**Background**

Water companies and operators of lakes, reservoirs and bathing waters have to know how their water changes between visits. They need a moored, solar-powered buoy that measures water quality and reports by itself. It is tended from a small boat by technicians who have other rounds to make.

**Goals**

- Every 4 hours, measure temperature, conductivity, pH, redox and oxygen at least 0.3 m under the surface, and air temperature, humidity and pressure. Report over the mobile network.
- Keep doing so for 90 days without sun.
- Show the water's state by colour, visible from all sides.
- Be seen by boats: a marker reaching at least 0.8 m above calm water.
- Once moored, come back upright from any angle, and heel no more than 30° in a wind of 20 m/s.
- Let one technician change the water sensors without opening the sealed electronics.

**Constraints**

- At most 1.8 m high and 650 mm wide, to travel upright in a van; at most 20 kg.
- A 12 V system; all electrical parts IP67.
- Years of sun, waves and frost. No cable may show outside, where weed and lines would catch it.
- Loads: 480 N of upward snatch between mooring and float, 8 N sideways at the topmost point in a gale, and 170 N when hauled up by its top.
- The customer's mooring ends in a chain link of 8 mm wire, 52 mm long and 16 mm wide inside. The customer lays the line to our instructions.
- 100 buoys a year, at no more than €4,000 each for parts and labour.
- The maker is a small plastics workshop. There is money for one mould, and two people assemble.

# The design

**What the water asks for**

Two needs pull against each other. Sensors 0.3 m down, a marker 0.8 m up and a snatching chain make a tall object; 20 kg and 650 mm keep it small. So I settle the float first, then the load path from chain to float, then the energy.

**A wide ring instead of a spar**

A slender spar is the usual way to carry a mast. At 300 mm diameter and about 17 kg, its waterplane raises the metacentre only 23 mm above the centre of buoyancy (πr⁴/4 over 0.017 m³). Its stability would have to come almost wholly from ballast hung low, and 20 kg leaves little for that. A ring of 280 mm radius with a central opening gives about 270 mm, so I take the ring.

Its waterplane is about 0.21 m², or 21 N for each centimetre of sinking. The sides are upright for 112 mm and then taper inward in a cone. Straight sides all the way down would float on their lowest 80 mm and hold the weight high. With the cone, the free waterline lies about 146 mm under the deck, near the cone's top.

The hull displaces about 42 litres and carries about 22 kg, mooring pull included. It is filled with closed-cell foam, so a hole in the skin does not sink it.

**One mould, spent on the hull**

The cost aim and the single mould decide the processes. The hull is by far the largest piece, and hollow, so it gets the mould: rotomoulded HDPE, 5 mm thick. Laying up 100 glass-fibre hulls by hand would take too much of two people's time. The mould parts in the groove of the light band, which hides the seam.

The other large pieces that we make come from stock or from a printer:

- deck plate: routed ASA sheet
- keel flange: routed PVC plate
- battery well and electronics box: turned ABS and ABS pipe
- guard: PVC pressure pipe
- tower posts, top frame and cap: printed ASA

**Carrying the chain's snatch past the polyethylene**

HDPE creeps, so no loaded thread is cut into it. Four M5 rods clamp the hull between deck plate and keel flange. A stainless spring on each, compressed from 30 to 25 mm at 80 N/mm, presses with 400 N. In cold water, after creep, I expect 270 N to remain. Four times that is 1,080 N, so a 480 N snatch along the keel does not open the joint. A slanting one also bends it, which is still to be worked out.

Below the flange hangs the guard tube, 110 mm in diameter, with 2.5 kg of 316 stainless ballast at its foot. Two crossed M6 bolts clamp its top on a hub. At 2.5 N m each presses with about 2 kN (2.5 / (0.2 × 0.006)) at both of its ends. If creep takes half, friction at 0.3 still holds 1.2 kN.

The buoy must turn with the wind without twisting its line. A stainless spindle therefore runs in two acetal bushes in the ballast, lubricated by water. The snatch bears on the ring of flange that steel backs, 23 to 30 mm in diameter: 480 N over 291 mm² is 1.65 MPa. At a steady 50 N, friction is about 0.13 N m (50 × 0.2 × 13 mm). There is no motor on any axis. An 8 mm shackle joins the spindle to the customer's link.

**Sensors in the keel**

Sensors on a bracket over the side would catch lines and show their cables. I hang four bought probes in the middle instead, inside the guard. Their sensing ends lie at least 512 mm under the deck, about 0.37 m under the free waterline. Eight ports let water through.

All four share one supply and one data bus. The conductivity, pH and redox probes are bought with both isolated; otherwise current would pass between them through the water and shift the readings.

To change a probe, the technician lifts the buoy, tethers it by a lower eye and takes out two bolts. Guard, ballast and swivel slide off together with the mooring, and the probes are bare.

**Sun from any side, and ninety days without it**

A flat panel on top sees little of a winter sun 15° high: 5 W × sin 15° is 1.3 W. A panel leaning 8° from upright and facing the sun gets 5 W × cos 7°, nearly all of it. The buoy turns, so each side of the tower carries one bought 5 W panel. The tower also shelters the electronics.

I estimate an average draw of 61 mW. Fifteen 18650 cells, three in series and five in parallel, hold 184 Wh; charged only to 12.3 V they store 156 Wh, which is 106 days. Twelve cells would last 85 days and fail.

**Two dry chambers, one lid between them**

The battery hangs in a well in the hull's opening. The lid that shuts it is also the floor of the electronics box, and a hood comes down over the boards. Six M5 screws squeeze two face O-rings by 24% (2.5 mm cord in 1.9 mm of room). Both chambers have a membrane vent.

Eight sockets sit on the hood's lid. The six M8 plugs are keyed apart, except the two for the data bus, which may be swapped. The two antenna plugs are alike as well, so leads and sockets need colour marks, which aren't in the model yet. Cables rise between well and hull, through windows in the deck plate, and stay inside. Each panel plugs into a distributor under the top frame, so one can be changed alone.

**Light, marker and top**

An LED strip in an opal silicone sleeve runs round the hull, 60 mm under the deck. Two tied cords hold the sleeve in a groove 3 mm deep.

The marker is a flag that turns on an 8 mm glass-fibre mast. With 8 N at the tip, 476 mm above its socket, the rod sees 76 MPa (3.8 N m over 50 mm³) against a strength of 690.

The cap is held by four M5 screws with large knobs. Hauled with 170 N, each carries about 43 N, or 3 MPa on the cap's 3 mm wall; one alone would put 11 MPa on it, where ASA bears about 40.

The air probe stands in a louvred screen of printed ASA, 60 mm high, on top of the cap. Under the cap, air warmed by the panels would make it read several kelvin high and the humidity low. In still sun, with the panels 20 K warmer than the air, this warm air rises in a film about 18 mm thick (5.3 × 0.3 m / 91, the fourth root of a Grashof number of 7 × 10⁷). The film passes outside the cap's edge, and the probe stands 45 mm inside that edge.

In a wind of 20 m/s the screen catches 1 N (0.0034 m² × 245 Pa × 1.2), 0.99 m above the shackle. I count on 0.5 N m of righting for each further degree, half of what it is upright, so the screen adds 2° of heel at most.

**Order of work**

1. Drill the hull, weld in its sleeves, pour the foam and fit the light.
2. Lower in the deck plate with its well, and draw up the keel flange with the tie rods.
3. Lower in the well lid, with battery below and boards above. Plug the boards and screw down the hood.
4. Fit the cap to the tower, with air probe and mast on it. Hold the finished tower over the box on its looped leads, tighten the plugs, then clamp its feet.
5. Fit the probes, then the guard.

**Check against the brief**

- Measurements every 4 hours, reported by mobile network: provided for; accuracy to be tested. Some of the air that the panels warm still rises past the cap, so the air probe's remaining error is to be tested in still sun, and so is the grip left for hauling beside its screen.
- Sensors 0.3 m down: about 0.37 m by calculation; the floating level is to be tested.
- 90 days without sun: 106 by calculation with new cells; to be tested, also in the cold. Cold and ageing together must not take more than 15%, so the cells' date of renewal has to be worked out.
- Colour from all sides: met, the LEDs cover 350° of the rim and the sleeve runs right round. Its lower edge should stay about 55 mm above calm water when moored.
- Marker at 0.8 m: the flag's top edge is about 0.9 m up; to be tested with the floating level.
- Righting and heel: to be tested. I estimate 28° at 20 m/s, 2° of it from the air probe's screen, and recovery from any angle, but only if chain or a sinker hangs clear of the bed and pulls 50 N. Bare rope is not enough. Adrift, the buoy stays upside down beyond 130°. The brief asks for righting only once moored. But 28° is close to the 30° allowed, so a heavier ballast, for which 3 kg are left, has to be worked out. The mooring instructions must ask for the 50 N.
- Sensor change by one technician: the electronics stay shut; lifting and tethering alone is to be tested.
- Size: met, 1,570 mm high of 1,800 and 568 mm of 650 over the light band. To travel upright it needs a cradle, which has yet to be drawn.
- Mass: I aim for 15 kg; the pieces add up to nearly 17. Both are under 20; to be weighed.
- 12 V: not shown. The pack gives 12.3 V charged but about 9 V empty (3 × 3 V). The 12 V probes, light and siren need a step-up converter, or their makers' word that they run that low. IP67: the bought parts outside the two chambers are rated for it; the chambers are to be tested.
- No cable outside: met, all run inside guard, hull and tower.
- Sun, waves and frost: to be tested, above all the springs' remaining force; fatigue of guard and spindle is to be calculated first.
- Snatch, gale and hauling: the joints and mast worked out above hold; bending by a slanting snatch is still to be worked out, and the whole path is to be tested.
- Chain link: met, the shackle's 8 mm bow passes its 16 mm opening.
- €4,000: not costed; parts and two people's hours for 100 buoys a year must be added up before release. The single mould, stock pipe and sheet, printed pieces and bought panels and probes serve it.

design.py (build123d, millimetres) builds the pieces and their assembly, and ends with product, the parts list, where each made piece names the folder of its shop programs. Its other words: bodies: what moves as one, the first standing still; joins: how the copies of a body hold; joints: a tree, each at 0 in the pose drawn; holds_by: the pair that keeps a setting, or hand, or load; stops: copies that meet at the end of a range; springs: their two ends; cables: drawn only; order: each copy with the way it comes from, and how far; show: about six seconds of the product at work; stands: false if it is held, hung or bolted down; mounted: what a wall, door or bench holds; slack: loose by nature, but captive; yearly: how many are made in a year; spec: the ratings, loads, sizes and flows of such a product; turn: leaves its place by turning; drives: what moves each axis. Part 1 of 3:

FILE: design.py
"""Moored solar buoy that measures water quality."""

import functools
import math

from build123d import *


# Levels are measured from the flat of the deck; DECK lifts them off the floor.
HEIGHT = 1570
MAST_TIP = 815
DECK = HEIGHT - MAST_TIP
SIDES = (0, 90, 180, 270)
CORNERS = (45, 135, 225, 315)

# Hull
HULL_R = 280
HULL_WALL = 5
HULL_EDGE, SLOT_RIM, MELT_R = 4, 2.5, 1.8
FLAT_R = 130
RIM_Z = -38
CHINE_Z = -150
CONE_ANGLE = 42
BILGE_Z = -247  # lower end of the cone
BOTTOM_Z = -254  # seat of the keel flange
MOONPOOL_R = 98  # central opening
MOONPOOL_DRAFT = 1
BAND_Z = -60
BAND_H = 14
BAND_DEPTH = 3
BAND_PROUD = 4
SEAM_ANGLE, SEAM_W, SEAM_DEEP = 267, 1, 0.6  # where the diffuser's ends meet
STRIP_H, STRIP_T, STRIP_L = 8, 4, 1700
# Two cords inside the diffuser hold its edges in the groove's corners, below the hull's skin, like the beads of a tyre.
# Each is tied with 150 N, a stretch of 3%, and keeps 120 N on a frozen hull; lifting the band out at one place takes 70 to 90 N.
BAND_WALL, LASH_D, LASH_AT = 1.2, 1.5, 5
STRIP_R = HULL_R - BAND_DEPTH + BAND_WALL
LEAD_D, LEAD_L, LEAD_AT = 4.8, 8, 4  # boss of the lead on the strip's back, and its degrees from the end
SCALLOP_R, SCALLOP_AT, SCALLOP_Z = 68, 248, -34
SLOT_W, SLOT_BACK, SLOT_Z, SLOT_EDGE = 28, 228, -106, 3
FILL_D, FILL_AT, FILL_ANGLES = 14, 114, (27, 207)  # foam inlet and vent, under the ends of two windows of the deck plate
FILL_FLANGE, FILL_FLANGE_T = 22, 5  # the plug's flange is pressed on the deck as it spins
SPIN_D, SPIN_DEEP, SPIN_AT = 3, 3, 6  # two holes for the pins of the welding tool
CONDUIT_D, CONDUIT_WALL, CONDUIT_ANGLE = 8, 1.5, 258
CONDUIT_AT, CONDUIT_SINK = MOONPOOL_R - 4, 11.5  # its inner end stands out for a fillet weld, its outer end lies in a bevel
CONDUIT_L = HULL_R - BAND_DEPTH - CONDUIT_AT - 0.5
FOAM_GRAMS = 1020  # closed-cell polyurethane, 28 kg/m3
FOAM_GAP = 1  # the foam fills the hull, whose inner face is uneven; it is drawn clear of that face
CEMENT, EPOXY, WELD_PLAY = 0.2, 0.4, 0.25  # play of a cemented, a bonded and a welded seat
WELD_BEVEL = 3  # a groove of 45 degrees round each end of a sleeve takes the welding rod; under the eye pads it is dressed flush
DECK_SLOPE = math.degrees(math.atan2(-RIM_Z, HULL_R - FLAT_R))

# Eyes and deck fittings
EYE_AT = 251
EYE_OUTER, EYE_WIRE, EYE_COLLAR, EYE_THREAD, EYE_H = 28, 6, 16, 8, 31  # M6 eye nuts; the lower ones take a tether while the guard is off
EYE_ROD = 96
SLEEVE_D, SLEEVE_WALL = 14, 3.5
PAD_L, PAD_W, PAD_T = 34, 22, 5
DROP_AT, DROP_R, DROP_L, DROP_T = 246, 27, 88, 3
DROP_EYE_AT, DROP_EYE_R, DROP_EYE_L = -7, 9, 28
SEAT_AT, SEAT_L, SEAT_W, SEAT_NOSE = 132, 29, 26, 9
SEAT_GAP = 1  # under the panel
PILOT_D = 2.3  # for 2.9 mm tapping screws

# Deck plate
PLATE_T, PLATE_HALF = 10, 124
EAR_W, EAR_TIP, EAR_R = 46, 180, 16
FOOT_AT = 167
WINDOW_AT, WINDOW_W, WINDOW_L = 100, 28, 130  # windows that pass the plugs of probes and light

# Tie rods
# They pass through the hull in sleeves. Each spring presses with 400 N, and with 270 N in cold water after the hull has crept.
TIE_AT, TIE_L, TIE_OVER = 115, 320, 10
TIE_SLEEVE_D, TIE_SLEEVE_WALL, TIE_PROUD = 10, 2, 2  # each end stands 0.7 to 3.3 mm out of a hull that scatters by 1%
TIE_SLEEVE_L = 2 * TIE_PROUD - BOTTOM_Z
BEAD_ROOM_D, BEAD_ROOM = 19, 4  # recesses in deck plate and keel flange clear those ends and their weld beads
SPRING_D, SPRING_WIRE, SPRING_COILS, SPRING_FREE, SPRING_L = 16, 3, 4, 30, 25

# Battery well and electronics box
TUBE_D, TUBE_WALL = 140, 4
SKIM_D, SKIM_L, BORED_D = 139, 5, 134  # one end of each tube is turned and the other bored, so no fit lies on an extruded face
LEAD_IN, EDGE = 1, 0.5
WELL_L = 155
WELL_BOTTOM = SKIM_L - WELL_L
FLOOR_RIM, FLOOR_SPIGOT, FLOOR_RECESS, FLOOR_PLAY = 3, 20, 18, 0.6  # the recess steadies the foot of the battery
LID_D, LID_T, PRY = 172, 6, 2
SPIGOT_D, SPIGOT_L = BORED_D - 0.4, 4
RING_D, CORD, RING_ROOM_D, RING_ROOM = 132, 2.5, 141, 1.9  # face seals round the spigots, squeezed by 24%
BOLT_AT, BOLT_ANGLES = 79, range(15, 360, 60)
BOX_L, BOX_FLANGE_T, BOX_LID_T, BOX_SPIGOT, BOX_RECESS_D = 96, 10, 5, 6, 126
WELL_LID_TOP = PLATE_T + LID_T + SPIGOT_L
WELL_LID_BOTTOM = PLATE_T - SPIGOT_L
BOX_Z = PLATE_T + LID_T + BOX_FLANGE_T - SKIM_L
BOX_LID_Z = BOX_Z + BOX_L
BOX_TOP = BOX_LID_Z + BOX_LID_T
WELL_VENT = (26, 0)
SOCKET_AT, BOX_VENT = 50, 280  # one ring of nine places, 23 mm between the coupling nuts
SOCKETS = {"siren": 40, "solar": 80, "probes": 160, "air": 200, "light": 240, "switch": 320}
SMA_ANGLES = {"GNSS": 0, "LTE": 120}
SOCKET_FACE, SOCKET_TAIL, PLUG_REACH, PLUG_L = 3, 12, 6.5, 34  # M8 connectors
SMA_D, SMA_PITCH = 6.35, 0.706  # SMA, 1/4-36
SMA_FACE, SMA_TAIL, SMA_REACH, SMA_L = 9, 12, 5, 28
BOOT_D, BOOT_TIP, BOOT_FROM, BOOT_TAPER = 8, 4.5, 4, 10  # moulded over the SMA plug's crimp and onto its lead
SOCKET_HOLE, SMA_HOLE, BACK_NUT, GLAND_L = 10.2, 6.5, 2.5, 22
SEAL_CORD, SEAL_ROOM, SEAL_GROOVE, SMA_SEAL = 1.5, 1.15, 1.95, 6.5  # O-rings under the sockets' flanges, squeezed by 23%
JOINT_SIZE, JOINT_AT, JOINT_ENTRY, JOINT_PITCH = (20, 34, 14), 72, 8, 8  # a potted joint gathers the probes' four leads into one cable
DISTRIBUTOR, DISTRIBUTOR_EARS, DISTRIBUTOR_PORTS = (20, 88, 14), 50, (16, -16, -36, 36)  # each panel is plugged to it, so one can be changed alone
PANEL_JOINT, PROBE_JOINT = CORNERS[:2]
EARS, EAR_T = 22, 2  # of the joint and the siren

# Boards
BOARD, BOARD_T, BOARD_R, BOARD_HOLE, BOARD_HOLES = 88, 1.6, 6, 3.2, 37.5
LOW_POST, HIGH_POST, POST_STUD = 15, 20, 6
POWER_Z = WELL_LID_TOP + LOW_POST
CONTROL_Z = POWER_Z + BOARD_T + HIGH_POST
POWER_PLUGS = {"solar": (90, -3), "light": (270, -22), "siren": (90, -22), "switch": (0, -20), "battery": (180, 20), "link": (90, 20)}  # edge, place along it
CONTROL_PLUGS = {"probes": (-37, 21), "air": (-37, -20), "chamber": (37, -20), "GNSS": (18, 8), "LTE": (-5, 14)}  # x, y
PLUG_MOUTH, PLUG_IN, PLUG_TOP, SMALL_PLUG_TOP, COAX_TOP = 3, 3, 7, 4.3, 1.5
SENSOR_W, SENSOR_L, SENSOR_R, SENSOR_HOLES = 16, 26, 2, 9
CHAMBER_AT = -54

# Battery
CELL_D, CELL_L, PARALLEL, SERIES = 18.4, 65, 5, 3  # flat-top 18650 cells
POLE_D, POLE_H, POLE_RING = 8, 0.3, (9, 18)  # an insulating ring covers the can's shoulder, flush with the plus pole
POCKET_D, CELL_PITCH, ROW_PITCH = 18.7, 20, 21  # walls of 1.3 mm within a group and 2.3 mm between groups
CELL_Z = -133
STRAP_T, STRAP_W, STRAP_L, STRAP_TAB, TAB_W, STRAP_PLAY = 0.3, 8, 90, 54, 4, 0.4
STRAP_ROOM = 0.3  # the pockets' walls bridge the windows this far clear of the straps
TRAY_D, TRAY_T, TRAY_H, TRAY_WALL, NOTCH_W = 128, 3, 9, 2, 54
TRAY_NOTCH = (PARALLEL - 1) * CELL_PITCH / 2 + POCKET_D / 2 + TRAY_WALL
PILLAR_D, PILLAR_GAP, POCKET_LEAD = 9, 0.2, 0.3
HANGER_AT, HANGER_L, HANGER_IN = 54, 160, 8
PACK_TOP = CELL_Z + CELL_L + TRAY_T
PACK_BOTTOM = CELL_Z - TRAY_T
GUARD_BOARD, GUARD_BOARD_AT = (22, 56, 4), (22, 0)
SACHET, SACHET_AT = (46, 28, 8), (-17, -26)
PACK_SOCKET, PACK_SOCKET_AT, PACK_PLUG_L, PACK_NOSE = (17, 10, 5.4), (-16, ROW_PITCH / 2), 8, (6, 8.4, 3.8)  # in-line connector, 3 poles at 3 mm
LATCH_W, LATCH_T, LATCH_AT, LATCH_BARB, LATCH_RAMP, LATCH_PLAY = 3, 0.9, 4, 0.6, 2, 0.1

# Panels: framed, 18 V 5 W
PANEL_L, PANEL_W, PANEL_H = 250, 185, 17
PANEL_WALL, PANEL_LIP, PANEL_FLANGE = 1.5, 8, 16
PANEL_HOLES = (169, 150)
MITRE_W, MITRE_DEEP = 0.5, 0.3
GLASS_T, GLASS_Z, GLASS_ROOM, GASKET_T = 4, 11.8, 1.5, 1.9
SOLAR_COLS, SOLAR_ROWS, SOLAR_PITCH, SOLAR_GAP = 9, 4, (16.9, 56.5), (1.8, 2.6)
BUSBARS, BUSBAR_W = (-13, 13), 1.2
JUNCTION, JUNCTION_AT, JUNCTION_TAIL = (60, 50, 10), 70, 12
LEAN = 8
PANEL_BACK, PANEL_Z = 127.7, 3  # lower rear edge

# Tower
POST_TOP, POST_T, POST_LEG = 250, 5, 17  # flanges behind the panels
HEAD_AT, HEAD_D, GUSSET_Z, GUSSET_LEG = 81, 12, 214, 32
TOE_W, TOE_T, TOE_TIP = 18, 3.5, 173
CLAMP_W, CLAMP_H, CLAMP_BACK, CLAMP_TIP, CLAMP_SEAT = 42, 10, 155.5, 178, 5.2
CLAMP_RECESS, CLAMP_RECESS_Z = (1, 22, 4), 2.5  # in its front
CLAMP_GAP = 0.4  # the clamp bears on the toe and stays clear of the plate
FRAME_Z, FRAME_T, FRAME_HALF, FRAME_CORNER, FRAME_HOLE = 254, 5, 105, 19, 110
FRAME_TOP = FRAME_Z + FRAME_T
LUG_W, LUG_T, LUG_TOP = 22, 9, 277
CAP_Z, CAP_H, CAP_HALF, CAP_WALL = 255.5, 43.5, 109.2, 3  # air and sound pass through the gap over the panels
RIB_T, RIB_DEEP = 5, 18
CAP_TOP = CAP_Z + CAP_H
FLUTE_R, FLUTE_AT, FLUTE_LEAN = 23, 163.5, 5.5
KNOB_D, KNOB_H, KNOB_UP, KNOB_HOLE, BOLT_HEAD = 25, 7, 13, 6.5, (8, 3.5)
SOCKET_D, SOCKET_TOP_D, SOCKET_H, MAST_IN, SOCKET_SCREWS = 50, 19, 40, 34, 14
SOCKET_RIM, FLARE_D, FLARE_Z, FLARE_R = 3, 44, 6, 6  # the socket's cone flares into a low rim
MAST_D = 8
GRIP_Z, GRIP_ANGLE, GRIP_L, GRIP_SINK = 26, 180, 6.5, 6.2  # sunk screw in the socket's side
FINIAL_D, FINIAL_IN, COLLAR_H = 12, 10, 5
FINIAL_BEAD, SPIKE_Z, SPIKE_D, SPIKE_TIP, FINIAL_BLEND = 10.5, 14, 7.5, 4.5, 3
# The seam runs hard by the mast: the sleeve is 31 mm round inside and cannot pass collar or finial, which are 38 mm round.
FLAG_Z, FLAG_L, FLAG_H, FLAG_T, FLAG_HEADING = 640, 220, 148, 0.5, 6
FLAG_SLEEVE_R, FLAG_RETURN, FLAG_CROOK, FLAG_LAP, FLAG_STITCH = 4.3, 80, 0.6, 10, 0.1  # the hoist goes round the mast, back at an angle, and is sewn down
FLAG_RISE = (FLAG_SLEEVE_R + FLAG_CROOK + FLAG_T) * math.cos(math.radians(FLAG_RETURN)) + FLAG_SLEEVE_R - FLAG_CROOK - FLAG_T - FLAG_STITCH
FLAG_SLOPE = FLAG_RISE / math.sin(math.radians(FLAG_RETURN))
FLAG_FLAP, FLAG_FOLD_R, FLAG_FOLD = 145, 18, 120  # the upper corner, blown back
FINIAL_Z = FLAG_Z + FLAG_H + 0.5
MAST_Z = CAP_TOP + SOCKET_H - MAST_IN
MAST_L = FINIAL_Z + FINIAL_IN - MAST_Z
GEAR_AT = 82  # antennas and siren on the top frame
GNSS_ANGLE, AIR_ANGLE, LTE_ANGLE, SIREN_ANGLE = CORNERS
GNSS_SIZE, LTE_SIZE = (28, 28, 9), (22, 60, 7)
SIREN_D, SIREN_H, BOSS_D, BOSS_H = 34, 22, 7, 5
SCREEN_R, SCREEN_BORE, SCREEN_H, SCREEN_POSTS = 28, 17, 60, 20  # the air probe's screen, on the cap
SCREEN_SEAT, SCREEN_FLOOR, SCREEN_FLOOR_R = 30, 5, 19  # the probe is screwed into this floor from below
LOUVRES, LOUVRE_RISE, LOUVRE_T = range(6, 43, 9), 8, 2.4  # no level ray passes between them
AIR_HOLE = 12.4  # in the cap; passes the lead's plug, and the end of the probe's body closes it
AIR_TIP, AIR_THREAD, AIR_BODY = 20, 7, 32  # lengths of the air probe
SWITCH_SIZE, SWITCH_AT = (14, 32, 10), (94, 42)  # worked by a magnet held to the cap's side

# Keel
# Two through bolts free the guard, which slides off with ballast and swivel and leaves the probes and their plugs bare.
GUARD_D, GUARD_WALL, GUARD_BORED = 110, 3.4, 104.4  # 110 mm pressure pipe, bored at both ends
HUB_D, HUB_L, HUB_BORE = GUARD_BORED - 0.4, 30, 72
# At 2.5 N m each bolt and screw presses the pipe on its hub with 2 kN, 4 MPa under a saddle.
# With half of that lost to creep, friction alone holds 1.2 kN along the keel and 30 N m of heel.
GUARD_BOLTS, GUARD_BOLT_L = ((20, 14), (110, 21)), 130  # heading and depth under the flange: they cross between the probes' leads
GUARD_SCREW_AT, GUARD_SCREW_L, GUARD_THREAD = 14, 16, 11
SADDLE_W, SADDLE_H, SADDLE_T, SADDLE_R = 28, 19, 3, 5
FLANGE_W, FLANGE_T, FLANGE_R, FLOOD_R, FLOOD_AT = 190, 10, 14, 70, 135
SPACER_D, SPACER_WALL, SPACER_L, SPACER_AT = 12, 3, 60, 42
HOLDER_D, HOLDER_T, HOLDER_VENT, HOLDER_SCREW_L = 96, 18, 10, 100
HUB_Z = BOTTOM_Z - FLANGE_T - HUB_L
HOLDER_Z = HUB_Z - SPACER_L - HOLDER_T
PROBE_AT, PROBE_D, PROBE_L = 27, 30, 140
PROBE_NECK, PROBE_TOP, PROBE_PLUG_REACH, PROBE_PLUG_L = 20, 32, 9, 30  # M12 connector on the probe's back
NPT_D, NPT_PITCH = 26.7, 1.814  # 3/4 inch NPT, without its taper
PORT_W, PORT_L, PORT_Z = 30, 76, (-445, -535)
FOOT_T, BALLAST_HUB, DRAIN_D, DRAIN_AT = 15, 25, 14, 32
DRAIN_SINK = DRAIN_D + 2 * EDGE  # both mouths of each drain are broken
BALLAST_T = FOOT_T + BALLAST_HUB

# Swivel and mooring
# Unmoored, the buoy rights itself from 130 degrees. It is moored with chain or a sinker that hangs clear of the bed and pulls 50 N:
# it then has 35 N m of righting moment, comes back from any angle, and heels 28 degrees in a wind of 20 m/s.
WIRE = 8  # DIN 763 link and D shackle
LINK_IN, BOW_IN, GAP = 52, 32, 16
PITCH_Z = LINK_IN + 1.5 * WIRE - DECK
PIN_Z = PITCH_Z + BOW_IN
SPINDLE_D, TONGUE_T, TONGUE_DOWN, TONGUE_UP, PIN_HOLE = 22, 14, 11, 13, 8.5
JOURNAL_D, JOURNAL_Z, END_FLOAT = 15.7, 20, 0.5
BUSH_BORE, BUSH_D, BUSH_TIGHT, BUSH_L, BUSH_FLANGE, BUSH_T = 16, 22, 0.08, 12, 32, 4
SHOULDER_Z = JOURNAL_Z + END_FLOAT + BALLAST_T + 2 * BUSH_T
THREAD_D, THREAD_L, LAND, RELIEF_D, RELIEF_W = 10, 21, 2, 7.7, 2.65  # the land centres the washer
SPLIT_HOLE, SPLIT_AT, SPLIT_SHANK = 3.2, 15.7, 7.9
SPLIT_D, SPLIT_L, SPLIT_LONGER, SPLIT_EYE_W, SPLIT_EYE_H, SPLIT_OPEN = 2.8, 20, 3.2, 5.6, 6.4, 60  # ISO 1234, 3.2 x 20
BALLAST_Z = PIN_Z + JOURNAL_Z + END_FLOAT + BUSH_T
GUARD_TOP, GUARD_BOTTOM = BOTTOM_Z - FLANGE_T, BALLAST_Z + FOOT_T
SLACK = BOW_IN - WIRE / 2 - TONGUE_DOWN
SWING = 80  # of link and shackle

# Fasteners by thread: (across flats, height, height with insert), (bore, outside, thickness), (head, height, key)
NUTS = {4: (7, 3.2, 5), 5: (8, 4.7, 6.2), 6: (10, 5.2, 7), 10: (16, 8.4, 11.4)}
WASHERS = {4: (4.3, 9, 0.8), 5: (5.3, 10, 1), 6: (6.4, 12, 1.6)}
LARGE_WASHERS = {5: (5.3, 20, 1.2), 6: (6.4, 18, 1.6), 10: (10.5, 30, 2.5)}
CAP_HEADS = {3: (5.5, 3, 2.5), 5: (8.5, 5, 4), 6: (10, 6, 5)}
BUTTON_HEADS = {4: (7.6, 2.2, 2.5), 6: (10.5, 3.3, 4)}
CLEAR = {2.9: 3.2, 4: 4.5, 5: 5.5, 6: 6.6}
COARSE = {3: 0.5, 4: 0.7, 5: 0.8, 6: 1, 8: 1.25, 10: 1.5, 12: 1.75}
INSERTS = {4: (5.6, 8), 5: (6.4, 8), 6: (8, 10)}  # heat-set: hole, length
RIVET_HOLE, RIVET_HEAD, RIVET_HEAD_T, RIVET_L, RIVET_THREAD, RIVET_NECK = 6, 6.9, 0.5, 10, 4.5, 4.7  # M4 rivet nut

UP = (Align.CENTER, Align.CENTER, Align.MIN)
DOWN = (Align.CENTER, Align.CENTER, Align.MAX)
FLIP = Rot(180, 0, 0)
OUTWARD = Rot(0, 90, 0)


def tan(degrees):
    return math.tan(math.radians(degrees))


def polar(r, angle, z=0):
    return r * math.cos(math.radians(angle)), r * math.sin(math.radians(angle)), z


def around(angles, place=Location()):
    """One place, repeated at angles about the buoy's axis."""
    return [Rot(0, 0, a) * place for a in angles]


def on_deck(r):
    """A place on the sloping deck: x down the slope, z square to it."""
    return Pos(r, 0, -(r - FLAT_R) * tan(DECK_SLOPE)) * Rot(0, DECK_SLOPE, 0)


def behind_panel(z):
    return PANEL_BACK - (z - PANEL_Z) * tan(LEAN)


PANEL_PLACE = Pos(PANEL_BACK, 0, PANEL_Z) * Rot(0, 90 - LEAN, 0) * Rot(0, 0, 90) * Pos(0, PANEL_L / 2, 0)
PANEL_FIXINGS = [(x * PANEL_HOLES[0] / 2, y * PANEL_HOLES[1] / 2) for x in (-1, 1) for y in (-1, 1)]
KNOB_PLACE = Pos(CAP_HALF - KNOB_UP * tan(LEAN), 0, KNOB_UP) * Rot(0, 90 - LEAN, 0)  # on the cap
BOARD_SPOTS = [(x * BOARD_HOLES, y * BOARD_HOLES) for x in (-1, 1) for y in (-1, 1)]
CELL_SPOTS = [((i - (PARALLEL - 1) / 2) * CELL_PITCH, (j - 1) * ROW_PITCH) for j in range(SERIES) for i in range(PARALLEL)]
SENSOR_SPOTS = [(0, -SENSOR_HOLES), (0, SENSOR_HOLES)]
EAR_SPOTS = [(0, -EARS), (0, EARS)]
DISTRIBUTOR_SPOTS = [(0, -DISTRIBUTOR_EARS), (0, DISTRIBUTOR_EARS)]
DISTRIBUTOR_PLACE = Rot(0, 0, PANEL_JOINT) * Pos(JOINT_AT, 0, FRAME_Z) * FLIP  # sockets downward
PANEL_PORTS = [DISTRIBUTOR_PLACE * Pos(0, y, DISTRIBUTOR[2] + SOCKET_FACE) for y in DISTRIBUTOR_PORTS]
SOCKET_SPOTS = [polar(SOCKET_AT, a)[:2] for a in SOCKETS.values()]
SMA_SPOTS = [polar(SOCKET_AT, a)[:2] for a in SMA_ANGLES.values()]
SCREEN_SPOTS = [polar(SCREEN_POSTS, a)[:2] for a in (60, 180, 300)]
AIR_PLACE = Pos(0, 0, SCREEN_SEAT) * FLIP  # on the screen, filter upward
GRIP_PLACE = Rot(0, 0, GRIP_ANGLE) * Pos(MAST_D / 2 + GRIP_L, 0, GRIP_Z) * OUTWARD  # on the mast socket


def on_frame(angle, z=0, r=GEAR_AT):
    return Rot(0, 0, angle) * Pos(r, 0, z)


# ---------------------------------------------------------------- float


def sharp_edges(part, where):
    """The edges at which two faces meet at an angle, among those whose middle is where."""
    normals = {}
    for face in part.faces():
        for edge in face.edges():
            if where(edge @ 0.5):
                normals.setdefault(edge, []).append(face.normal_at(edge @ 0.5))
    return [edge for edge, n in normals.items() if len(n) == 2 and n[0].get_angle(n[1]) > 20]


@functools.cache
def hull_body(wall=0):
    """The float's skin, or with a wall the room inside it."""
    bilge_r = HULL_R - (CHINE_Z - BILGE_Z) * tan(CONE_ANGLE)
    with BuildPart(mode=Mode.PRIVATE) as scallop:
        Cylinder(SCALLOP_R + wall, -2 * SCALLOP_Z, align=UP)
        fillet(scallop.edges().sort_by(Axis.Z)[0], SLOT_EDGE + wall)
    with BuildPart(mode=Mode.PRIVATE) as slot:
        Box(2 * (HULL_R - SLOT_BACK + wall), SLOT_W + 2 * wall, -BOTTOM_Z, align=DOWN)
        fillet(slot.edges(), SLOT_EDGE + wall)
    with BuildPart() as body:
        with BuildSketch(Plane.XZ) as section:
            Polygon((MOONPOOL_R, BAND_Z), (MOONPOOL_R + (BAND_Z - BOTTOM_Z) * tan(MOONPOOL_DRAFT), BOTTOM_Z), (FLAT_R, BOTTOM_Z),
                    (bilge_r, BILGE_Z), (HULL_R, CHINE_Z), (HULL_R, RIM_Z), (FLAT_R, 0), (MOONPOOL_R - BAND_Z * tan(MOONPOOL_DRAFT), 0), align=None)
            fillet([v for v in section.vertices() if abs(v.X - FLAT_R) > 1 and abs(v.Y - BAND_Z) > 1], HULL_EDGE)
            with Locations((HULL_R, BAND_Z)):
                RectangleRounded(2 * BAND_DEPTH, BAND_H + wall / 8, 1, mode=Mode.SUBTRACT)
            if wall:  # the melt rounds the corners of the room
                offset(amount=-wall - MELT_R)
                offset(amount=MELT_R)
        revolve(axis=Axis.Z)
        with Locations(*around(CORNERS, Pos(HULL_R, 0, SLOT_Z + wall))):
            add(slot.part, mode=Mode.SUBTRACT)
        fillet(sharp_edges(body.part, lambda p: p.Z < SLOT_Z + wall + 1 and math.hypot(p.X, p.Y) > SLOT_BACK - 2 * HULL_WALL), MELT_R if wall else SLOT_RIM)
        with Locations(*around(CORNERS, Pos(SCALLOP_AT, 0, SCALLOP_Z - wall))):
            add(scallop.part, mode=Mode.SUBTRACT)
    return body.part


def hull_holes():
    """What is drilled into the moulding: (place on the skin with z outward, diameter, depth, countersink)."""
    through = HULL_WALL + 4
    lead = Rot(0, 0, CONDUIT_ANGLE)
    holes = [(p, d + WELD_PLAY, through, d + 2 * WELD_BEVEL) for d, r, top, bottom in ((SLEEVE_D, EYE_AT, SCALLOP_Z, SLOT_Z), (TIE_SLEEVE_D, TIE_AT, 0, BOTTOM_Z))
             for end in (Pos(r, 0, top), Pos(r, 0, bottom) * FLIP) for p in around(CORNERS, end)]
    holes += [(p, FILL_D, through, None) for p in around(FILL_ANGLES, Pos(FILL_AT, 0, 0))]
    holes += [(lead * Pos(HULL_R - BAND_DEPTH, 0, BAND_Z) * OUTWARD, CONDUIT_D + WELD_PLAY, through, CONDUIT_SINK),
              (lead * Pos(MOONPOOL_R - 1, 0, BAND_Z) * OUTWARD * FLIP, CONDUIT_D + WELD_PLAY, through, None)]
    return holes


def drilled(d, depth, sink):
    """A hole and its countersink, if it has one, for the open builder to subtract."""
    mouth = [(d / 2, (d - sink) / 2), (sink / 2 + 0.1, 0.1)] if sink else [(d / 2, 0.1)]
    with BuildPart(mode=Mode.PRIVATE) as cutter:
        with BuildSketch(Plane.XZ):
            Polygon((0, 0.1), (0, -depth), (d / 2, -depth), *mouth, align=None)
        revolve(axis=Axis.Z)
    return cutter.part


def make_hull():
    skin, room = hull_body(), hull_body(HULL_WALL)
    drills = [place * drilled(*sizes) for place, *sizes in hull_holes()]
    with BuildPart() as hull:
        add(skin)
        add([room, *drills], mode=Mode.SUBTRACT)
    return hull.part


def make_foam_core():
    room = hull_body(HULL_WALL + FOAM_GAP)
    with BuildPart() as foam:
        add(room)
        with Locations(*around(CORNERS, Pos(EYE_AT, 0, SCALLOP_Z))):
            Cylinder(SLEEVE_D / 2, SCALLOP_Z - SLOT_Z, align=DOWN, mode=Mode.SUBTRACT)
        with PolarLocations(TIE_AT, 4, CORNERS[0]):
            Cylinder(TIE_SLEEVE_D / 2, -BOTTOM_Z, align=DOWN, mode=Mode.SUBTRACT)
        with Locations(Rot(0, 0, CONDUIT_ANGLE) * Pos(0, 0, BAND_Z) * OUTWARD):
            Cylinder(CONDUIT_D / 2, HULL_R, align=UP, mode=Mode.SUBTRACT)
    return foam.part


def tube(d, wall, length):
    with BuildPart() as part:
        with BuildSketch():
            Circle(d / 2)
            Circle(d / 2 - wall, mode=Mode.SUBTRACT)
        extrude(amount=length)
    return part.part


def make_rod_sleeve():
    return tube(SLEEVE_D, SLEEVE_WALL, SCALLOP_Z - SLOT_Z)


def make_tie_sleeve():
    return tube(TIE_SLEEVE_D, TIE_SLEEVE_WALL, TIE_SLEEVE_L)


def make_tie_spring():
    return tube(SPRING_D, SPRING_WIRE, SPRING_L)


def make_light_conduit():
    return tube(CONDUIT_D, CONDUIT_WALL, CONDUIT_L)


def spin_holes():
    return [(Pos(x, 0, FILL_FLANGE_T), SPIN_D, SPIN_DEEP) for x in (-SPIN_AT, SPIN_AT)]


def make_fill_plug():
    """The spigot centres it; the flange's underside melts into the deck."""
    with BuildPart() as plug:
        Cylinder(FILL_FLANGE / 2, FILL_FLANGE_T, align=UP)
        Cylinder((FILL_D - WELD_PLAY) / 2, HULL_WALL, align=DOWN)
        chamfer(rim(plug, FILL_D - WELD_PLAY, -HULL_WALL), LEAD_IN)
        for place, d, depth in spin_holes():
            with Locations(place):
                Hole(d / 2, depth)
    return plug.part


def make_light_strip():
    """Threaded into the diffuser; the cords' knots lie in the gap between its ends."""
    with BuildPart() as strip:
        with BuildSketch(Plane.XZ):
            with Locations((STRIP_R + STRIP_T / 2, 0)):
                Rectangle(STRIP_T, STRIP_H)
        revolve(axis=Axis.Z, revolution_arc=math.degrees(STRIP_L / STRIP_R))
        with Locations(Rot(0, 0, LEAD_AT) * Pos(STRIP_R - LEAD_L, 0, 0) * OUTWARD):  # its lead leaves backward, into the conduit
            Cylinder(LEAD_D / 2, LEAD_L + 1, align=UP)
    return strip.part


def make_light_cord():
    # Drawn without its knot
    with BuildPart() as cord:
        Torus(STRIP_R + LASH_D / 2, LASH_D / 2)
    return cord.part


def make_light_diffuser():
    """A closed sleeve round strip and cords; its ends are pushed back to tie the cords, then bonded to each other."""
    # Cut 3% short, so that it hugs the groove; drawn as stretched
    root = HULL_R - BAND_DEPTH
    with BuildPart() as band:
        with BuildSketch(Plane.XZ) as section:
            with Locations((root, 0)):
                Rectangle(BAND_DEPTH + BAND_PROUD, BAND_H, align=(Align.MIN, Align.CENTER))
            fillet(section.vertices().group_by(Axis.X)[-1], BAND_PROUD)
            fillet(section.vertices().group_by(Axis.X)[0], 1)
        revolve(axis=Axis.Z)
        with BuildSketch(Plane.XZ) as room:
            with Locations((STRIP_R, 0)):
                Rectangle(BAND_DEPTH + BAND_PROUD - 2 * BAND_WALL, BAND_H - 2 * BAND_WALL, align=(Align.MIN, Align.CENTER))
            fillet(room.vertices().group_by(Axis.X)[-1], BAND_PROUD - BAND_WALL)
        revolve(axis=Axis.Z, mode=Mode.SUBTRACT)
        with Locations(Rot(0, 0, CONDUIT_ANGLE) * Pos(STRIP_R + STRIP_T / 2, 0, 0) * OUTWARD):  # punched for the lead
            Cylinder(LEAD_D / 2, LEAD_L, align=DOWN, mode=Mode.SUBTRACT)
        with BuildSketch(Plane.XZ.rotated((0, 0, SEAM_ANGLE))):
            with Locations((HULL_R, 0)):
                Rectangle(BAND_H, 2 * BAND_H, align=(Align.MIN, Align.CENTER))
                RectangleRounded(2 * (BAND_PROUD - SEAM_DEEP), BAND_H - 2 * SEAM_DEEP, BAND_PROUD - 2 * SEAM_DEEP, mode=Mode.SUBTRACT)
        extrude(amount=SEAM_W / 2, both=True, mode=Mode.SUBTRACT)
    return band.part


def make_eye_pad():
    with BuildPart() as pad:
        with BuildSketch():
            SlotOverall(PAD_L, PAD_W)
            Circle(CLEAR[6] / 2, mode=Mode.SUBTRACT)
        extrude(amount=PAD_T)
        fillet(pad.faces().sort_by(Axis.Z)[-1].outer_wire().edges(), 2)
    return pad.part


def teardrop(r, length, tip):
    """A circle at the origin whose full sides run out to a rounded point toward -x."""
    with BuildSketch(mode=Mode.PRIVATE) as drop:
        with BuildLine():
            head = CenterArc((0, 0), r, -97, 194)
            TangentArc(head @ 1, (-length, 0), tangent=head % 1)
            TangentArc(head @ 0, (-length, 0), tangent=-(head % 0))
        make_face()
        fillet(drop.vertices().sort_by(Axis.X)[0], tip)
    return drop.sketch


def drop_outline():
    outer, inner = teardrop(DROP_R, DROP_L, 2), teardrop(DROP_EYE_R, DROP_EYE_L, 1.6)
    with BuildSketch(mode=Mode.PRIVATE) as outline:
        add(outer)
        with Locations((DROP_EYE_AT, 0)):
            add(inner, mode=Mode.SUBTRACT)
    return outline.sketch


def make_deck_drop():
    outline = drop_outline()
    with BuildPart() as drop:
        extrude(outline, amount=DROP_T)
    return drop.part


def seat_section():
    """Corners (x, z) of the blue block under the middle of a panel's lower edge."""
    def under_panel(depth):
        p = (on_deck(SEAT_AT).inverse() * PANEL_PLACE * Pos(0, -PANEL_L / 2 - SEAT_GAP, depth)).position
        return round(p.X, 1), round(p.Z, 1)

    heel, crest = under_panel(6), under_panel(PANEL_H)
    return [(heel[0], 0), (SEAT_L, 0), (SEAT_L - 2, SEAT_NOSE), crest, heel]


def make_panel_seat():
    with BuildPart() as seat:
        with BuildSketch(Plane.XZ):
            Polygon(*seat_section(), align=None)
        extrude(amount=SEAT_W / 2, both=True)
    return seat.part


# ---------------------------------------------------------------- well and electronics box


def deck_plate_outline():
    with BuildSketch(mode=Mode.PRIVATE) as outline:
        Rectangle(2 * PLATE_HALF, 2 * PLATE_HALF)
        for angle in CORNERS[:2]:
            RectangleRounded(2 * EAR_TIP, EAR_W, EAR_R, rotation=angle)
        roots = [v for v in outline.vertices() if abs(max(abs(v.X), abs(v.Y)) - PLATE_HALF) < 0.01 and min(abs(v.X), abs(v.Y)) < PANEL_W / 2]
        fillet(roots, 5)
    return outline.sketch


def deck_plate_holes():
    """(place with z outward, diameter, depth) for the box's inserts, the tie rods and the feet's inserts."""
    rings = ((BOLT_ANGLES, BOLT_AT, INSERTS[5][0]), (CORNERS, TIE_AT, CLEAR[5]), (CORNERS, FOOT_AT, INSERTS[6][0]))
    return [(p, d, PLATE_T + 2) for angles, at, d in rings for p in around(angles, Pos(at, 0, PLATE_T))]


def make_deck_plate():
    outline = deck_plate_outline()
    with BuildPart() as plate:
        with BuildSketch():
            add(outline)
            Circle(BORED_D / 2, mode=Mode.SUBTRACT)
            with PolarLocations(WINDOW_AT, 4):
                SlotOverall(WINDOW_L, WINDOW_W, rotation=90, mode=Mode.SUBTRACT)
        extrude(amount=PLATE_T)
        Cylinder((SKIM_D + CEMENT) / 2, SKIM_L, align=UP, mode=Mode.SUBTRACT)
        with PolarLocations(TIE_AT, 4, CORNERS[0]):
            Cylinder(BEAD_ROOM_D / 2, BEAD_ROOM, align=UP, mode=Mode.SUBTRACT)
        with Locations((0, 0, PLATE_T)):
            Hole(RING_ROOM_D / 2, RING_ROOM)
        for place, d, depth in deck_plate_holes():
            with Locations(place):
                Hole(d / 2, depth)
    return plate.part


def rim(part, d, z):
    """The round edge of that diameter at that level."""
    return [e for e in part.edges().filter_by(GeomType.CIRCLE) if abs(2 * e.radius - d) < 0.01 and abs(e.arc_center.Z - z) < 0.01]


def housing_tube(length, spigot):
    """Turned at z = 0 for its socket, and bored at the far end for a spigot."""
    with BuildPart() as part:
        add(tube(TUBE_D, TUBE_WALL, length))
        with BuildSketch():
            Circle(TUBE_D / 2)
            Circle(SKIM_D / 2, mode=Mode.SUBTRACT)
        extrude(amount=SKIM_L + 1, mode=Mode.SUBTRACT)
        with Locations((0, 0, length)):
            Hole(BORED_D / 2, spigot + EDGE)
        chamfer(rim(part, SKIM_D, 0), EDGE)
        chamfer(rim(part, BORED_D, length), LEAD_IN)
    return part.part


def make_well_tube():
    return housing_tube(WELL_L, FLOOR_SPIGOT)


def make_box_tube():
    return housing_tube(BOX_L, BOX_SPIGOT)


def make_well_floor():
    with BuildPart() as floor:
        Cylinder(TUBE_D / 2, FLOOR_RIM, align=DOWN)
        Cylinder((BORED_D - CEMENT) / 2, FLOOR_SPIGOT, align=UP)
        with Locations((0, 0, FLOOR_SPIGOT)):
            Hole((TRAY_D + FLOOR_PLAY) / 2, FLOOR_RECESS)
        chamfer(rim(floor, BORED_D - CEMENT, FLOOR_SPIGOT), EDGE)
        chamfer(rim(floor, TRAY_D + FLOOR_PLAY, FLOOR_SPIGOT), LEAD_IN)
    return floor.part


def tapped(place, d, pitch, thread, depth=None):
    """A hole to drill and tap: (place with z outward, thread, pitch, thread length, drilled depth)."""
    return place, d, pitch, thread, depth or thread + 3 * pitch


def cut_tapped(holes):
    """The hole at the thread's size, its core drill and the drill's point, for the open builder to subtract."""
    cutters = []
    for place, d, pitch, thread, depth in holes:
        core = round((d - pitch) * 20) / 40
        with BuildPart(mode=Mode.PRIVATE) as cutter:
            with BuildSketch(Plane.XZ):
                Polygon((0, 1), (0, -depth - core / tan(59)), (core, -depth), (core, -thread), (d / 2, -thread), (d / 2, 1), align=None)
            revolve(axis=Axis.Z)
        cutters.append(place * cutter.part)
    return cutters


def bolt_holes(thick):
    return [(p, CLEAR[5], thick + 2) for p in around(BOLT_ANGLES, Pos(BOLT_AT, 0, thick))]


def well_lid_threads():
    top, under = LID_T + SPIGOT_L, Pos(0, 0, -SPIGOT_L) * FLIP
    return [*[tapped(Pos(x, y, top), 3, 0.5, POST_STUD + 2) for x, y in BOARD_SPOTS],
            *[tapped(under * Pos(0, y, 0), 4, 0.7, HANGER_IN + 1.5) for y in (-HANGER_AT, HANGER_AT)],
            *[tapped(under * Pos(CHAMBER_AT + x, y, 0), 3, 0.5, POST_STUD + 2) for x, y in SENSOR_SPOTS],
            *[tapped(under * Pos(*at, 0), 12, 1.5, top + SPIGOT_L + 3) for at in ((0, 0), WELL_VENT)]]


def make_well_lid():
    """Shuts the battery well and is the floor of the electronics box; with the screws out it lifts off freely."""
    threads = cut_tapped(well_lid_threads())
    with BuildPart() as lid:
        Cylinder(LID_D / 2, LID_T, align=UP)
        chamfer(rim(lid, LID_D, 0), PRY)  # takes a blade if the seal has stuck
        with Locations((0, 0, LID_T / 2)):
            Cylinder(SPIGOT_D / 2, LID_T + 2 * SPIGOT_L)
        chamfer(rim(lid, SPIGOT_D, -SPIGOT_L) + rim(lid, SPIGOT_D, LID_T + SPIGOT_L), LEAD_IN)
        for place, d, depth in bolt_holes(LID_T):
            with Locations(place):
                Hole(d / 2, depth)
        add(threads, mode=Mode.SUBTRACT)
    return lid.part


def make_box_flange():
    """Cemented with tube and lid into one hood, which comes down over the boards after their leads are plugged."""
    with BuildPart() as flange:
        Cylinder(LID_D / 2, BOX_FLANGE_T, align=UP)
        with Locations((0, 0, BOX_FLANGE_T)):
            CounterBoreHole(BORED_D / 2, (SKIM_D + CEMENT) / 2, SKIM_L)
        Cylinder(RING_ROOM_D / 2, RING_ROOM, align=UP, mode=Mode.SUBTRACT)
        for place, d, depth in bolt_holes(BOX_FLANGE_T):
            with Locations(place):
                Hole(d / 2, depth)
    return flange.part


def socket_holes():
    return [(Pos(x, y, BOX_LID_T), d, BOX_LID_T + 2) for spots, d in ((SOCKET_SPOTS, SOCKET_HOLE), (SMA_SPOTS, SMA_HOLE)) for x, y in spots]


def box_lid_threads():
    return [tapped(Pos(polar(SOCKET_AT, BOX_VENT, BOX_LID_T)), 12, 1.5, BOX_LID_T + 3)]


def make_box_lid():
    threads = cut_tapped(box_lid_threads())
    with BuildPart() as lid:
        Cylinder(TUBE_D / 2, BOX_LID_T, align=UP)
        Cylinder((BORED_D - CEMENT) / 2, BOX_SPIGOT, align=DOWN)
        chamfer(rim(lid, BORED_D - CEMENT, -BOX_SPIGOT), EDGE)
        Cylinder(BOX_RECESS_D / 2, BOX_SPIGOT, align=DOWN, mode=Mode.SUBTRACT)
        for place, d, depth in socket_holes():
            with Locations(place):
                Hole(d / 2, depth)
        add(threads, mode=Mode.SUBTRACT)
    return lid.part


def board(width, length, corner, spots):
    with BuildPart() as part:
        with BuildSketch():
            RectangleRounded(width, length, corner)
            with Locations(*spots):
                Circle(BOARD_HOLE / 2, mode=Mode.SUBTRACT)
        extrude(amount=BOARD_T)
    return part.part


def make_power_board():
    return board(BOARD, BOARD, BOARD_R, BOARD_SPOTS)


def make_controller_board():
    return board(BOARD, BOARD, BOARD_R, BOARD_SPOTS)


def make_sensor_board():
    return board(SENSOR_W, SENSOR_L, SENSOR_R, SENSOR_SPOTS)


def make_cell_tray():
    """A pocket for every cell; the straps are laid into windows in its floor and welded there. The cells' ends lie at z = 0."""
    corner = POCKET_D / 2 + TRAY_WALL
    with BuildPart() as tray:
        with BuildSketch():
            Circle(TRAY_D / 2)
            with Locations((TRAY_NOTCH, 0), (-TRAY_NOTCH - TRAY_D, 0)):  # ways for the wires
                Rectangle(TRAY_D, NOTCH_W, align=(Align.MIN, Align.CENTER), mode=Mode.SUBTRACT)
            with Locations((0, -HANGER_AT), (0, HANGER_AT)):
                Circle(CLEAR[4] / 2, mode=Mode.SUBTRACT)
        extrude(amount=-TRAY_T)
        chamfer(rim(tray, TRAY_D, -TRAY_T), LEAD_IN)  # leads it into the well's floor
        with BuildSketch():
            RectangleRounded(2 * TRAY_NOTCH, (SERIES - 1) * ROW_PITCH + 2 * corner, corner)
            with Locations(*CELL_SPOTS):
                Circle(POCKET_D / 2, mode=Mode.SUBTRACT)
        extrude(amount=TRAY_H)
        chamfer(rim(tray, POCKET_D, TRAY_H), POCKET_LEAD)
        with BuildSketch(Plane.XY.offset(STRAP_ROOM)):
            with Locations((-STRAP_L / 2 - STRAP_PLAY, 0)), GridLocations(1, ROW_PITCH, 1, SERIES):
                Rectangle(TRAY_D, STRAP_W + 2 * STRAP_PLAY, align=(Align.MIN, Align.CENTER))
            with Locations((0, ROW_PITCH / 2)), GridLocations(CELL_PITCH, 1, PARALLEL, 1):  # for the link strap's rungs
                Rectangle(TAB_W + 2 * STRAP_PLAY, ROW_PITCH)
        extrude(amount=-TRAY_T - STRAP_ROOM, mode=Mode.SUBTRACT)
        with BuildSketch():  # the nuts spring both floors onto the cells, until the pillars meet
            with Locations((0, -HANGER_AT), (0, HANGER_AT)):
                Circle(PILLAR_D / 2)
                Circle(CLEAR[4] / 2, mode=Mode.SUBTRACT)
        extrude(amount=(CELL_L - PILLAR_GAP) / 2)
    return tray.part


def strap_outline(rows):
    """A strip over one row of cells, or a ladder over two, with a tab for its wire."""
    with BuildSketch(mode=Mode.PRIVATE) as outline:
        with GridLocations(1, ROW_PITCH, 1, rows):
            RectangleRounded(STRAP_L, STRAP_W, 1.5)
        if rows > 1:
            with GridLocations(CELL_PITCH, 1, PARALLEL, 1):
                Rectangle(TAB_W, ROW_PITCH)
        with Locations((0, (rows - 1) * ROW_PITCH / 2)):
            Rectangle(STRAP_TAB, TAB_W, align=(Align.MIN, Align.CENTER))
    return outline.sketch


def strap(rows):
    outline = strap_outline(rows)
    with BuildPart() as part:
        extrude(outline, amount=STRAP_T)
    return part.part


def make_link_strap():
    return strap(2)


def make_end_strap():
    return strap(1)


# ---------------------------------------------------------------- tower


def make_corner_post():
    """Fills the corner between two panels; stands in the corner +x +y."""
    edge, leg = PANEL_W / 2, PANEL_W / 2 - POST_LEG
    thick = POST_T / math.cos(math.radians(LEAN))
    diagonal = Rot(0, 0, CORNERS[0])
    with BuildPart() as post:
        for z in (PLATE_T, GUSSET_Z + 2, POST_TOP):
            b = behind_panel(z)
            crook = min(edge - 2, b - thick - 1)
            with BuildSketch(Plane.XY.offset(z)):
                Polygon((b, leg), (b, edge), (edge, b), (leg, b), (leg, b - thick), (crook, b - thick), (b - thick, crook), (b - thick, leg), align=None)
        loft(ruled=True)
        for z, reach in ((GUSSET_Z, edge - thick - 3), (POST_TOP, edge + thick - GUSSET_LEG)):
            b = behind_panel(z) - 1
            with BuildSketch(Plane.XY.offset(z)):
                Polygon((b, reach), (b, edge - 2), (edge - 2, b), (reach, b), (reach, b + 1 - thick), (b + 1 - thick, reach), align=None)
        loft(ruled=True)
        with Locations((HEAD_AT, HEAD_AT, POST_TOP)):
            Cylinder(HEAD_D / 2, FRAME_Z - POST_TOP, align=UP)
        with Locations((HEAD_AT, HEAD_AT, FRAME_Z)):
            Hole(INSERTS[4][0] / 2, INSERTS[4][1] + 2)
        with BuildSketch(Plane(diagonal * Pos(0, 0, PLATE_T))):
            with Locations((TOE_TIP - 11, 0)):
                RectangleRounded(22, TOE_W, 3)
            with Locations((FOOT_AT, 0)):
                Circle(CLEAR[6] / 2, mode=Mode.SUBTRACT)
        extrude(amount=TOE_T)
        with Locations(*[Rot(0, 0, 90 * (x < 0)) * PANEL_PLACE * Pos(x, y, 0) for x, y in PANEL_FIXINGS]):
            Cylinder(CLEAR[4] / 2, 2 * POST_T + 2, mode=Mode.SUBTRACT)
            Cylinder(RIVET_HEAD / 2 + 0.3, 2 * RIVET_HEAD_T, mode=Mode.SUBTRACT)
    return post.part

def make_foot_clamp():
    """The blue pad that holds a post's toe down; origin at its screw."""
    back, tip = CLAMP_BACK - FOOT_AT, CLAMP_TIP - FOOT_AT
    with BuildPart() as clamp:
        with BuildSketch() as plan:
            with Locations((back, 0)):
                Rectangle(tip - back, CLAMP_W, align=(Align.MIN, Align.CENTER))
            fillet(plan.vertices().group_by(Axis.X)[-1], EAR_R - 2)
        extrude(amount=CLAMP_H)
        fillet([e for e in clamp.edges().group_by(Axis.Z)[-1] if e.center().X > back + 0.1], 2.5)
        with BuildSketch(Plane.XZ):  # the toe's pocket
            end = TOE_TIP - FOOT_AT + 0.5
            deep = TOE_T - CLAMP_GAP
            Polygon((back, 0), (end + deep, 0), (end, deep), (back, deep), align=None)
        extrude(amount=TOE_W / 2 + 0.5, both=True, mode=Mode.SUBTRACT)
        with Locations((tip, 0, CLAMP_RECESS_Z)):
            Box(*CLAMP_RECESS, align=(Align.MAX, Align.CENTER, Align.MIN), mode=Mode.SUBTRACT)
        with Locations((0, 0, CLAMP_H)):
            CounterBoreHole(CLEAR[6] / 2, WASHERS[6][1] / 2 + 0.3, CLAMP_H - CLAMP_SEAT)
    return clamp.part


def make_top_frame():
    """Ties the posts together; carries the cap, antennas, siren and the panels' distributor."""
    knob = Pos(0, 0, CAP_Z - FRAME_Z) * KNOB_PLACE * Pos(0, 0, -CAP_WALL)
    top = LUG_TOP - FRAME_Z
    face = [knob.position.X - (z - knob.position.Z) * tan(LEAN) for z in (FRAME_T, top)]
    with BuildPart(mode=Mode.PRIVATE) as lug:
        with BuildSketch(Plane.XZ):
            Polygon((FRAME_HALF - 2 * LUG_T, 1), (FRAME_HALF, 1), (face[0], FRAME_T), (face[1], top), (face[1] - LUG_T, top), align=None)
        extrude(amount=LUG_W / 2, both=True)
        with Locations(knob):
            Hole(INSERTS[5][0] / 2, INSERTS[5][1] + 2)
    with BuildPart() as frame:
        with BuildSketch() as plan:
            Rectangle(2 * FRAME_HALF, 2 * FRAME_HALF)
            chamfer(plan.vertices(), FRAME_CORNER)
            fillet(plan.vertices(), 6)
            Circle(FRAME_HOLE / 2, mode=Mode.SUBTRACT)
            with GridLocations(2 * HEAD_AT, 2 * HEAD_AT, 2, 2):
                Circle(CLEAR[4] / 2, mode=Mode.SUBTRACT)
        extrude(amount=FRAME_T)
        with PolarLocations(0, 4):
            add(lug.part)
        with Locations(*[on_frame(PANEL_JOINT, FRAME_T, JOINT_AT) * Pos(x, y, 0) for x, y in DISTRIBUTOR_SPOTS],
                       *[on_frame(SIREN_ANGLE, FRAME_T) * Pos(x, y, 0) for x, y in EAR_SPOTS]):
            Cylinder(BOSS_D / 2, BOSS_H, align=UP)
            Hole(PILOT_D / 2)
    return frame.part


def air_screen_threads():
    return [tapped(AIR_PLACE, 10, 0.75, SCREEN_FLOOR + 3)]


def make_air_screen():
    """Sloping rings and a roof on three posts; the floor holds the probe and keeps off air that rises from the cap's top."""
    threads, r, high = cut_tapped(air_screen_threads()), SCREEN_R, SCREEN_H
    louvres = [[(SCREEN_BORE, z + LOUVRE_RISE), (r, z), (r, z + LOUVRE_T), (SCREEN_BORE, z + LOUVRE_RISE + LOUVRE_T)] for z in LOUVRES]
    roof = [(0, high - 3), (r - 4, high - 3), (r, high - 8), (r, high - 5), (r - 3.5, high), (0, high)]
    with BuildPart() as screen:
        with Locations((0, 0, SCREEN_SEAT)):
            Cylinder(SCREEN_FLOOR_R, SCREEN_FLOOR, align=UP)
        with Locations(*SCREEN_SPOTS):
            Cylinder(BOSS_D / 2, high - 1.5, align=UP)
        for section in (*louvres, roof):
            with BuildSketch(Plane.XZ):
                Polygon(*section, align=None)
            revolve(axis=Axis.Z)
        with Locations(*SCREEN_SPOTS):
            Cylinder(PILOT_D / 2, 12, align=UP, mode=Mode.SUBTRACT)
        add(threads, mode=Mode.SUBTRACT)
    return screen.part


def make_cap():
    inner = CAP_HALF - CAP_WALL / math.cos(math.radians(LEAN))
    flutes = around(CORNERS, Pos(FLUTE_AT, 0, 0) * Rot(0, -FLUTE_LEAN, 0))
    with BuildPart(mode=Mode.PRIVATE) as room:
        with BuildSketch():
            Rectangle(2 * inner, 2 * inner)
        extrude(amount=CAP_H - CAP_WALL, taper=LEAN)
        with Locations(*flutes):
            Cylinder(FLUTE_R + CAP_WALL, 3 * CAP_H, mode=Mode.SUBTRACT)
        with Locations((0, 0, CAP_H - CAP_WALL)):  # two ribs and a pad carry the mast
            Box(2 * CAP_HALF, RIB_T, RIB_DEEP, align=DOWN, mode=Mode.SUBTRACT)
            Box(RIB_T, 2 * CAP_HALF, RIB_DEEP, align=DOWN, mode=Mode.SUBTRACT)
            Cylinder(SOCKET_D / 2, CAP_WALL, align=DOWN, mode=Mode.SUBTRACT)
    with BuildPart() as cap:
        with BuildSketch():
            Rectangle(2 * CAP_HALF, 2 * CAP_HALF)
        extrude(amount=CAP_H, taper=LEAN)
        with Locations(*flutes):
            Cylinder(FLUTE_R, 3 * CAP_H, mode=Mode.SUBTRACT)
        chamfer(cap.edges().group_by(Axis.Z)[-1], 0.5)
        add(room.part, mode=Mode.SUBTRACT)
        with Locations(*around(SIDES, KNOB_PLACE)):
            Hole(KNOB_HOLE / 2, 2 * CAP_WALL)
        with PolarLocations(SOCKET_SCREWS, 4, CORNERS[0]):
            Hole(CLEAR[2.9] / 2)
        with Locations(on_frame(AIR_ANGLE)):
            Hole(AIR_HOLE / 2)
        with Locations(*[on_frame(AIR_ANGLE) * Pos(x, y, 0) for x, y in SCREEN_SPOTS]):
            Hole(CLEAR[2.9] / 2)
    return cap.part


def make_cap_knob():
    """Turns a hexagon bolt, whose head is bonded into it."""
    flats, high = BOLT_HEAD
    pocket = hexagon(flats + EPOXY, 0, high + 0.1)
    with BuildPart() as knob:
        Cylinder(KNOB_D / 2, KNOB_H, align=UP)
        fillet(knob.edges().sort_by(Axis.Z)[-1], 3.5)
        add(pocket, mode=Mode.SUBTRACT)
    return knob.part


def make_mast_socket():
    with BuildPart() as socket:
        with BuildSketch(Plane.XZ) as section:
            Polygon((0, 0), (SOCKET_D / 2, 0), (SOCKET_D / 2, SOCKET_RIM), (FLARE_D / 2, FLARE_Z), (SOCKET_TOP_D / 2, SOCKET_H), (0, SOCKET_H), align=None)
            fillet(section.vertices().group_by(Axis.Y)[-2], FLARE_R)
            fillet(section.vertices().group_by(Axis.Y)[-1].sort_by(Axis.X)[-1], 4)
        revolve(axis=Axis.Z)
        with Locations((0, 0, SOCKET_H)):
            Hole((MAST_D + EPOXY) / 2, MAST_IN)
        with PolarLocations(SOCKET_SCREWS, 4, CORNERS[0]):
            Hole(PILOT_D / 2, 9)
        with Locations(GRIP_PLACE):
            Hole(PILOT_D / 2, GRIP_L + 1)
            Cylinder(GRIP_SINK / 2, SOCKET_D / 2, align=UP, mode=Mode.SUBTRACT)
    return socket.part


def make_mast():
    with BuildPart() as mast:
        Cylinder(MAST_D / 2, MAST_L, align=UP)
    return mast.part


def make_flag_collar():
    return tube(FINIAL_D, (FINIAL_D - MAST_D - EPOXY) / 2, COLLAR_H)


def make_finial():
    """A bead, which stops the flag, under a slender spike."""
    high, bore = MAST_TIP - FINIAL_Z, (MAST_D + EPOXY) / 2
    with BuildPart() as finial:
        with BuildSketch(Plane.XZ) as section:
            Polygon((0, FINIAL_IN + bore), (bore, FINIAL_IN), (bore, 0), (FINIAL_D / 2, 0), (FINIAL_D / 2, FINIAL_BEAD),
                    (SPIKE_D / 2, SPIKE_Z), (SPIKE_TIP / 2, high), (0, high), align=None)
            fillet([v for v in section.vertices() if round(v.Y, 2) in (FINIAL_BEAD, SPIKE_Z)], FINIAL_BLEND)
            fillet(section.vertices().group_by(Axis.Y)[-1].sort_by(Axis.X)[-1], 1.5)
        revolve(axis=Axis.Z)
    return finial.part


def make_flag():
    """Origin on the mast, at the lower edge."""
    r, t = FLAG_SLEEVE_R, FLAG_T
    depth = FLAG_FLAP / math.sqrt(2)  # from the fold to the corner
    crease = Plane((FLAG_L - FLAG_FLAP / 2, r + t, FLAG_H - FLAG_FLAP / 2), x_dir=(0, -1, 0), z_dir=(1, 0, 1))

    def across(angle):
        """The cloth's section after so many degrees of the fold, and its half length."""
        place = crease.location * Pos(-FLAG_FOLD_R, 0, 0) * Rot(0, -angle, 0) * Pos(FLAG_FOLD_R, 0, 0)
        return place, depth - math.radians(angle) * (FLAG_FOLD_R + t / 2)

    with BuildPart() as flag:
        with BuildSketch(Plane.XZ.offset(-r - t)):
            Polygon((0, 0), (FLAG_L, 0), (FLAG_L, FLAG_H - FLAG_FLAP), (FLAG_L - FLAG_FLAP, FLAG_H), (0, FLAG_H), align=None)
        extrude(amount=t)
        with BuildLine():
            wrap = CenterArc((0, 0), r + t / 2, 90, 180 + FLAG_RETURN)
            slope = PolarLine(wrap @ 1, FLAG_SLOPE, FLAG_RETURN)
            crook = JernArc(slope @ 1, slope % 1, FLAG_CROOK + t / 2, -FLAG_RETURN)
            PolarLine(crook @ 1, FLAG_LAP, 0)
        with BuildSketch(Plane.YZ):
            with Locations((r, 0)):
                Rectangle(t, FLAG_H, align=Align.MIN)
        sweep()
        for angle in range(0, FLAG_FOLD + 1, 15):
            place, half = across(angle)
            with BuildSketch(Plane(place)):
                Rectangle(t, 2 * half, align=(Align.MIN, Align.CENTER))
        loft()
        with BuildSketch(Plane(place * Rot(0, 90, 0))):
            Polygon((0, -half), (0, half), (-half, 0), align=None)
        extrude(amount=t)
    return flag.part


# ---------------------------------------------------------------- keel


def keel_flange_outline():
    """Four arms for the tie rods; water floods the hull's opening between them."""
    with BuildSketch(mode=Mode.PRIVATE) as outline:
        RectangleRounded(FLANGE_W, FLANGE_W, FLANGE_R)
        with PolarLocations(FLOOD_AT, 4):
            Circle(FLOOD_R, mode=Mode.SUBTRACT)
    return outline.sketch


def keel_flange_holes():
    """(place with z outward, diameter, depth) for the tie rods and the cable joint's screws."""
    return [*[(p, CLEAR[5], FLANGE_T + 2) for p in around(CORNERS, Pos(TIE_AT, 0, 0))],
            *[(on_frame(PROBE_JOINT, 0, JOINT_AT) * Pos(x, y, 0), PILOT_D, FLANGE_T + 2) for x, y in EAR_SPOTS]]


def bolt_ends(r, top):
    """Where the guard's bolts pass that radius, z outward: the heads' sides, then the nuts'. top is the level of the flange's underside."""
    return [Rot(0, 0, heading + side) * Pos(r, 0, top - down) * OUTWARD for side in (0, 180) for heading, down in GUARD_BOLTS]


def hub_holes():
    return [(p, CLEAR[6], (HUB_D - HUB_BORE) / 2 + 2) for p in bolt_ends(HUB_D / 2, -FLANGE_T)]


def keel_flange_threads():
    return [tapped(p, 5, 0.8, HOLDER_SCREW_L - HOLDER_T - SPACER_L + 2) for p in around(CORNERS, Pos(SPACER_AT, 0, HUB_Z - BOTTOM_Z) * FLIP)]


def make_keel_flange():
    outline, threads = keel_flange_outline(), cut_tapped(keel_flange_threads())
    with BuildPart() as flange:
        extrude(outline, amount=-FLANGE_T)
        Cylinder(HUB_D / 2, FLANGE_T + HUB_L, align=DOWN)
        chamfer(rim(flange, HUB_D, -FLANGE_T - HUB_L), LEAD_IN)
        Hole(HUB_BORE / 2)
        with PolarLocations(TIE_AT, 4, CORNERS[0]):
            Hole(BEAD_ROOM_D / 2, BEAD_ROOM)
        for place, d, depth in keel_flange_holes() + hub_holes():
            with Locations(place):
                Hole(d / 2, depth)
        add(threads, mode=Mode.SUBTRACT)
    return flange.part


def guard_holes():
    """(place with z outward, diameter, depth) of the holes for the bolts above and the screws below."""
    places = bolt_ends(GUARD_D / 2, GUARD_TOP - GUARD_BOTTOM) + around(SIDES, Pos(GUARD_D / 2, 0, GUARD_SCREW_AT) * OUTWARD)
    return [(p, CLEAR[6], 2 * GUARD_WALL) for p in places]


def make_guard_saddle():
    """Spreads a bolt's force over the pipe; origin on the pipe's skin, x along it."""
    with BuildPart() as saddle:
        with BuildSketch(Plane.XY.offset(SADDLE_T)):
            RectangleRounded(SADDLE_H, SADDLE_W, SADDLE_R)
            Circle(CLEAR[6] / 2, mode=Mode.SUBTRACT)
        extrude(amount=-2 * SADDLE_T)
        with Locations(Pos(0, 0, -GUARD_D / 2) * OUTWARD):
            Cylinder(GUARD_D / 2, 2 * SADDLE_H, mode=Mode.SUBTRACT)
    return saddle.part
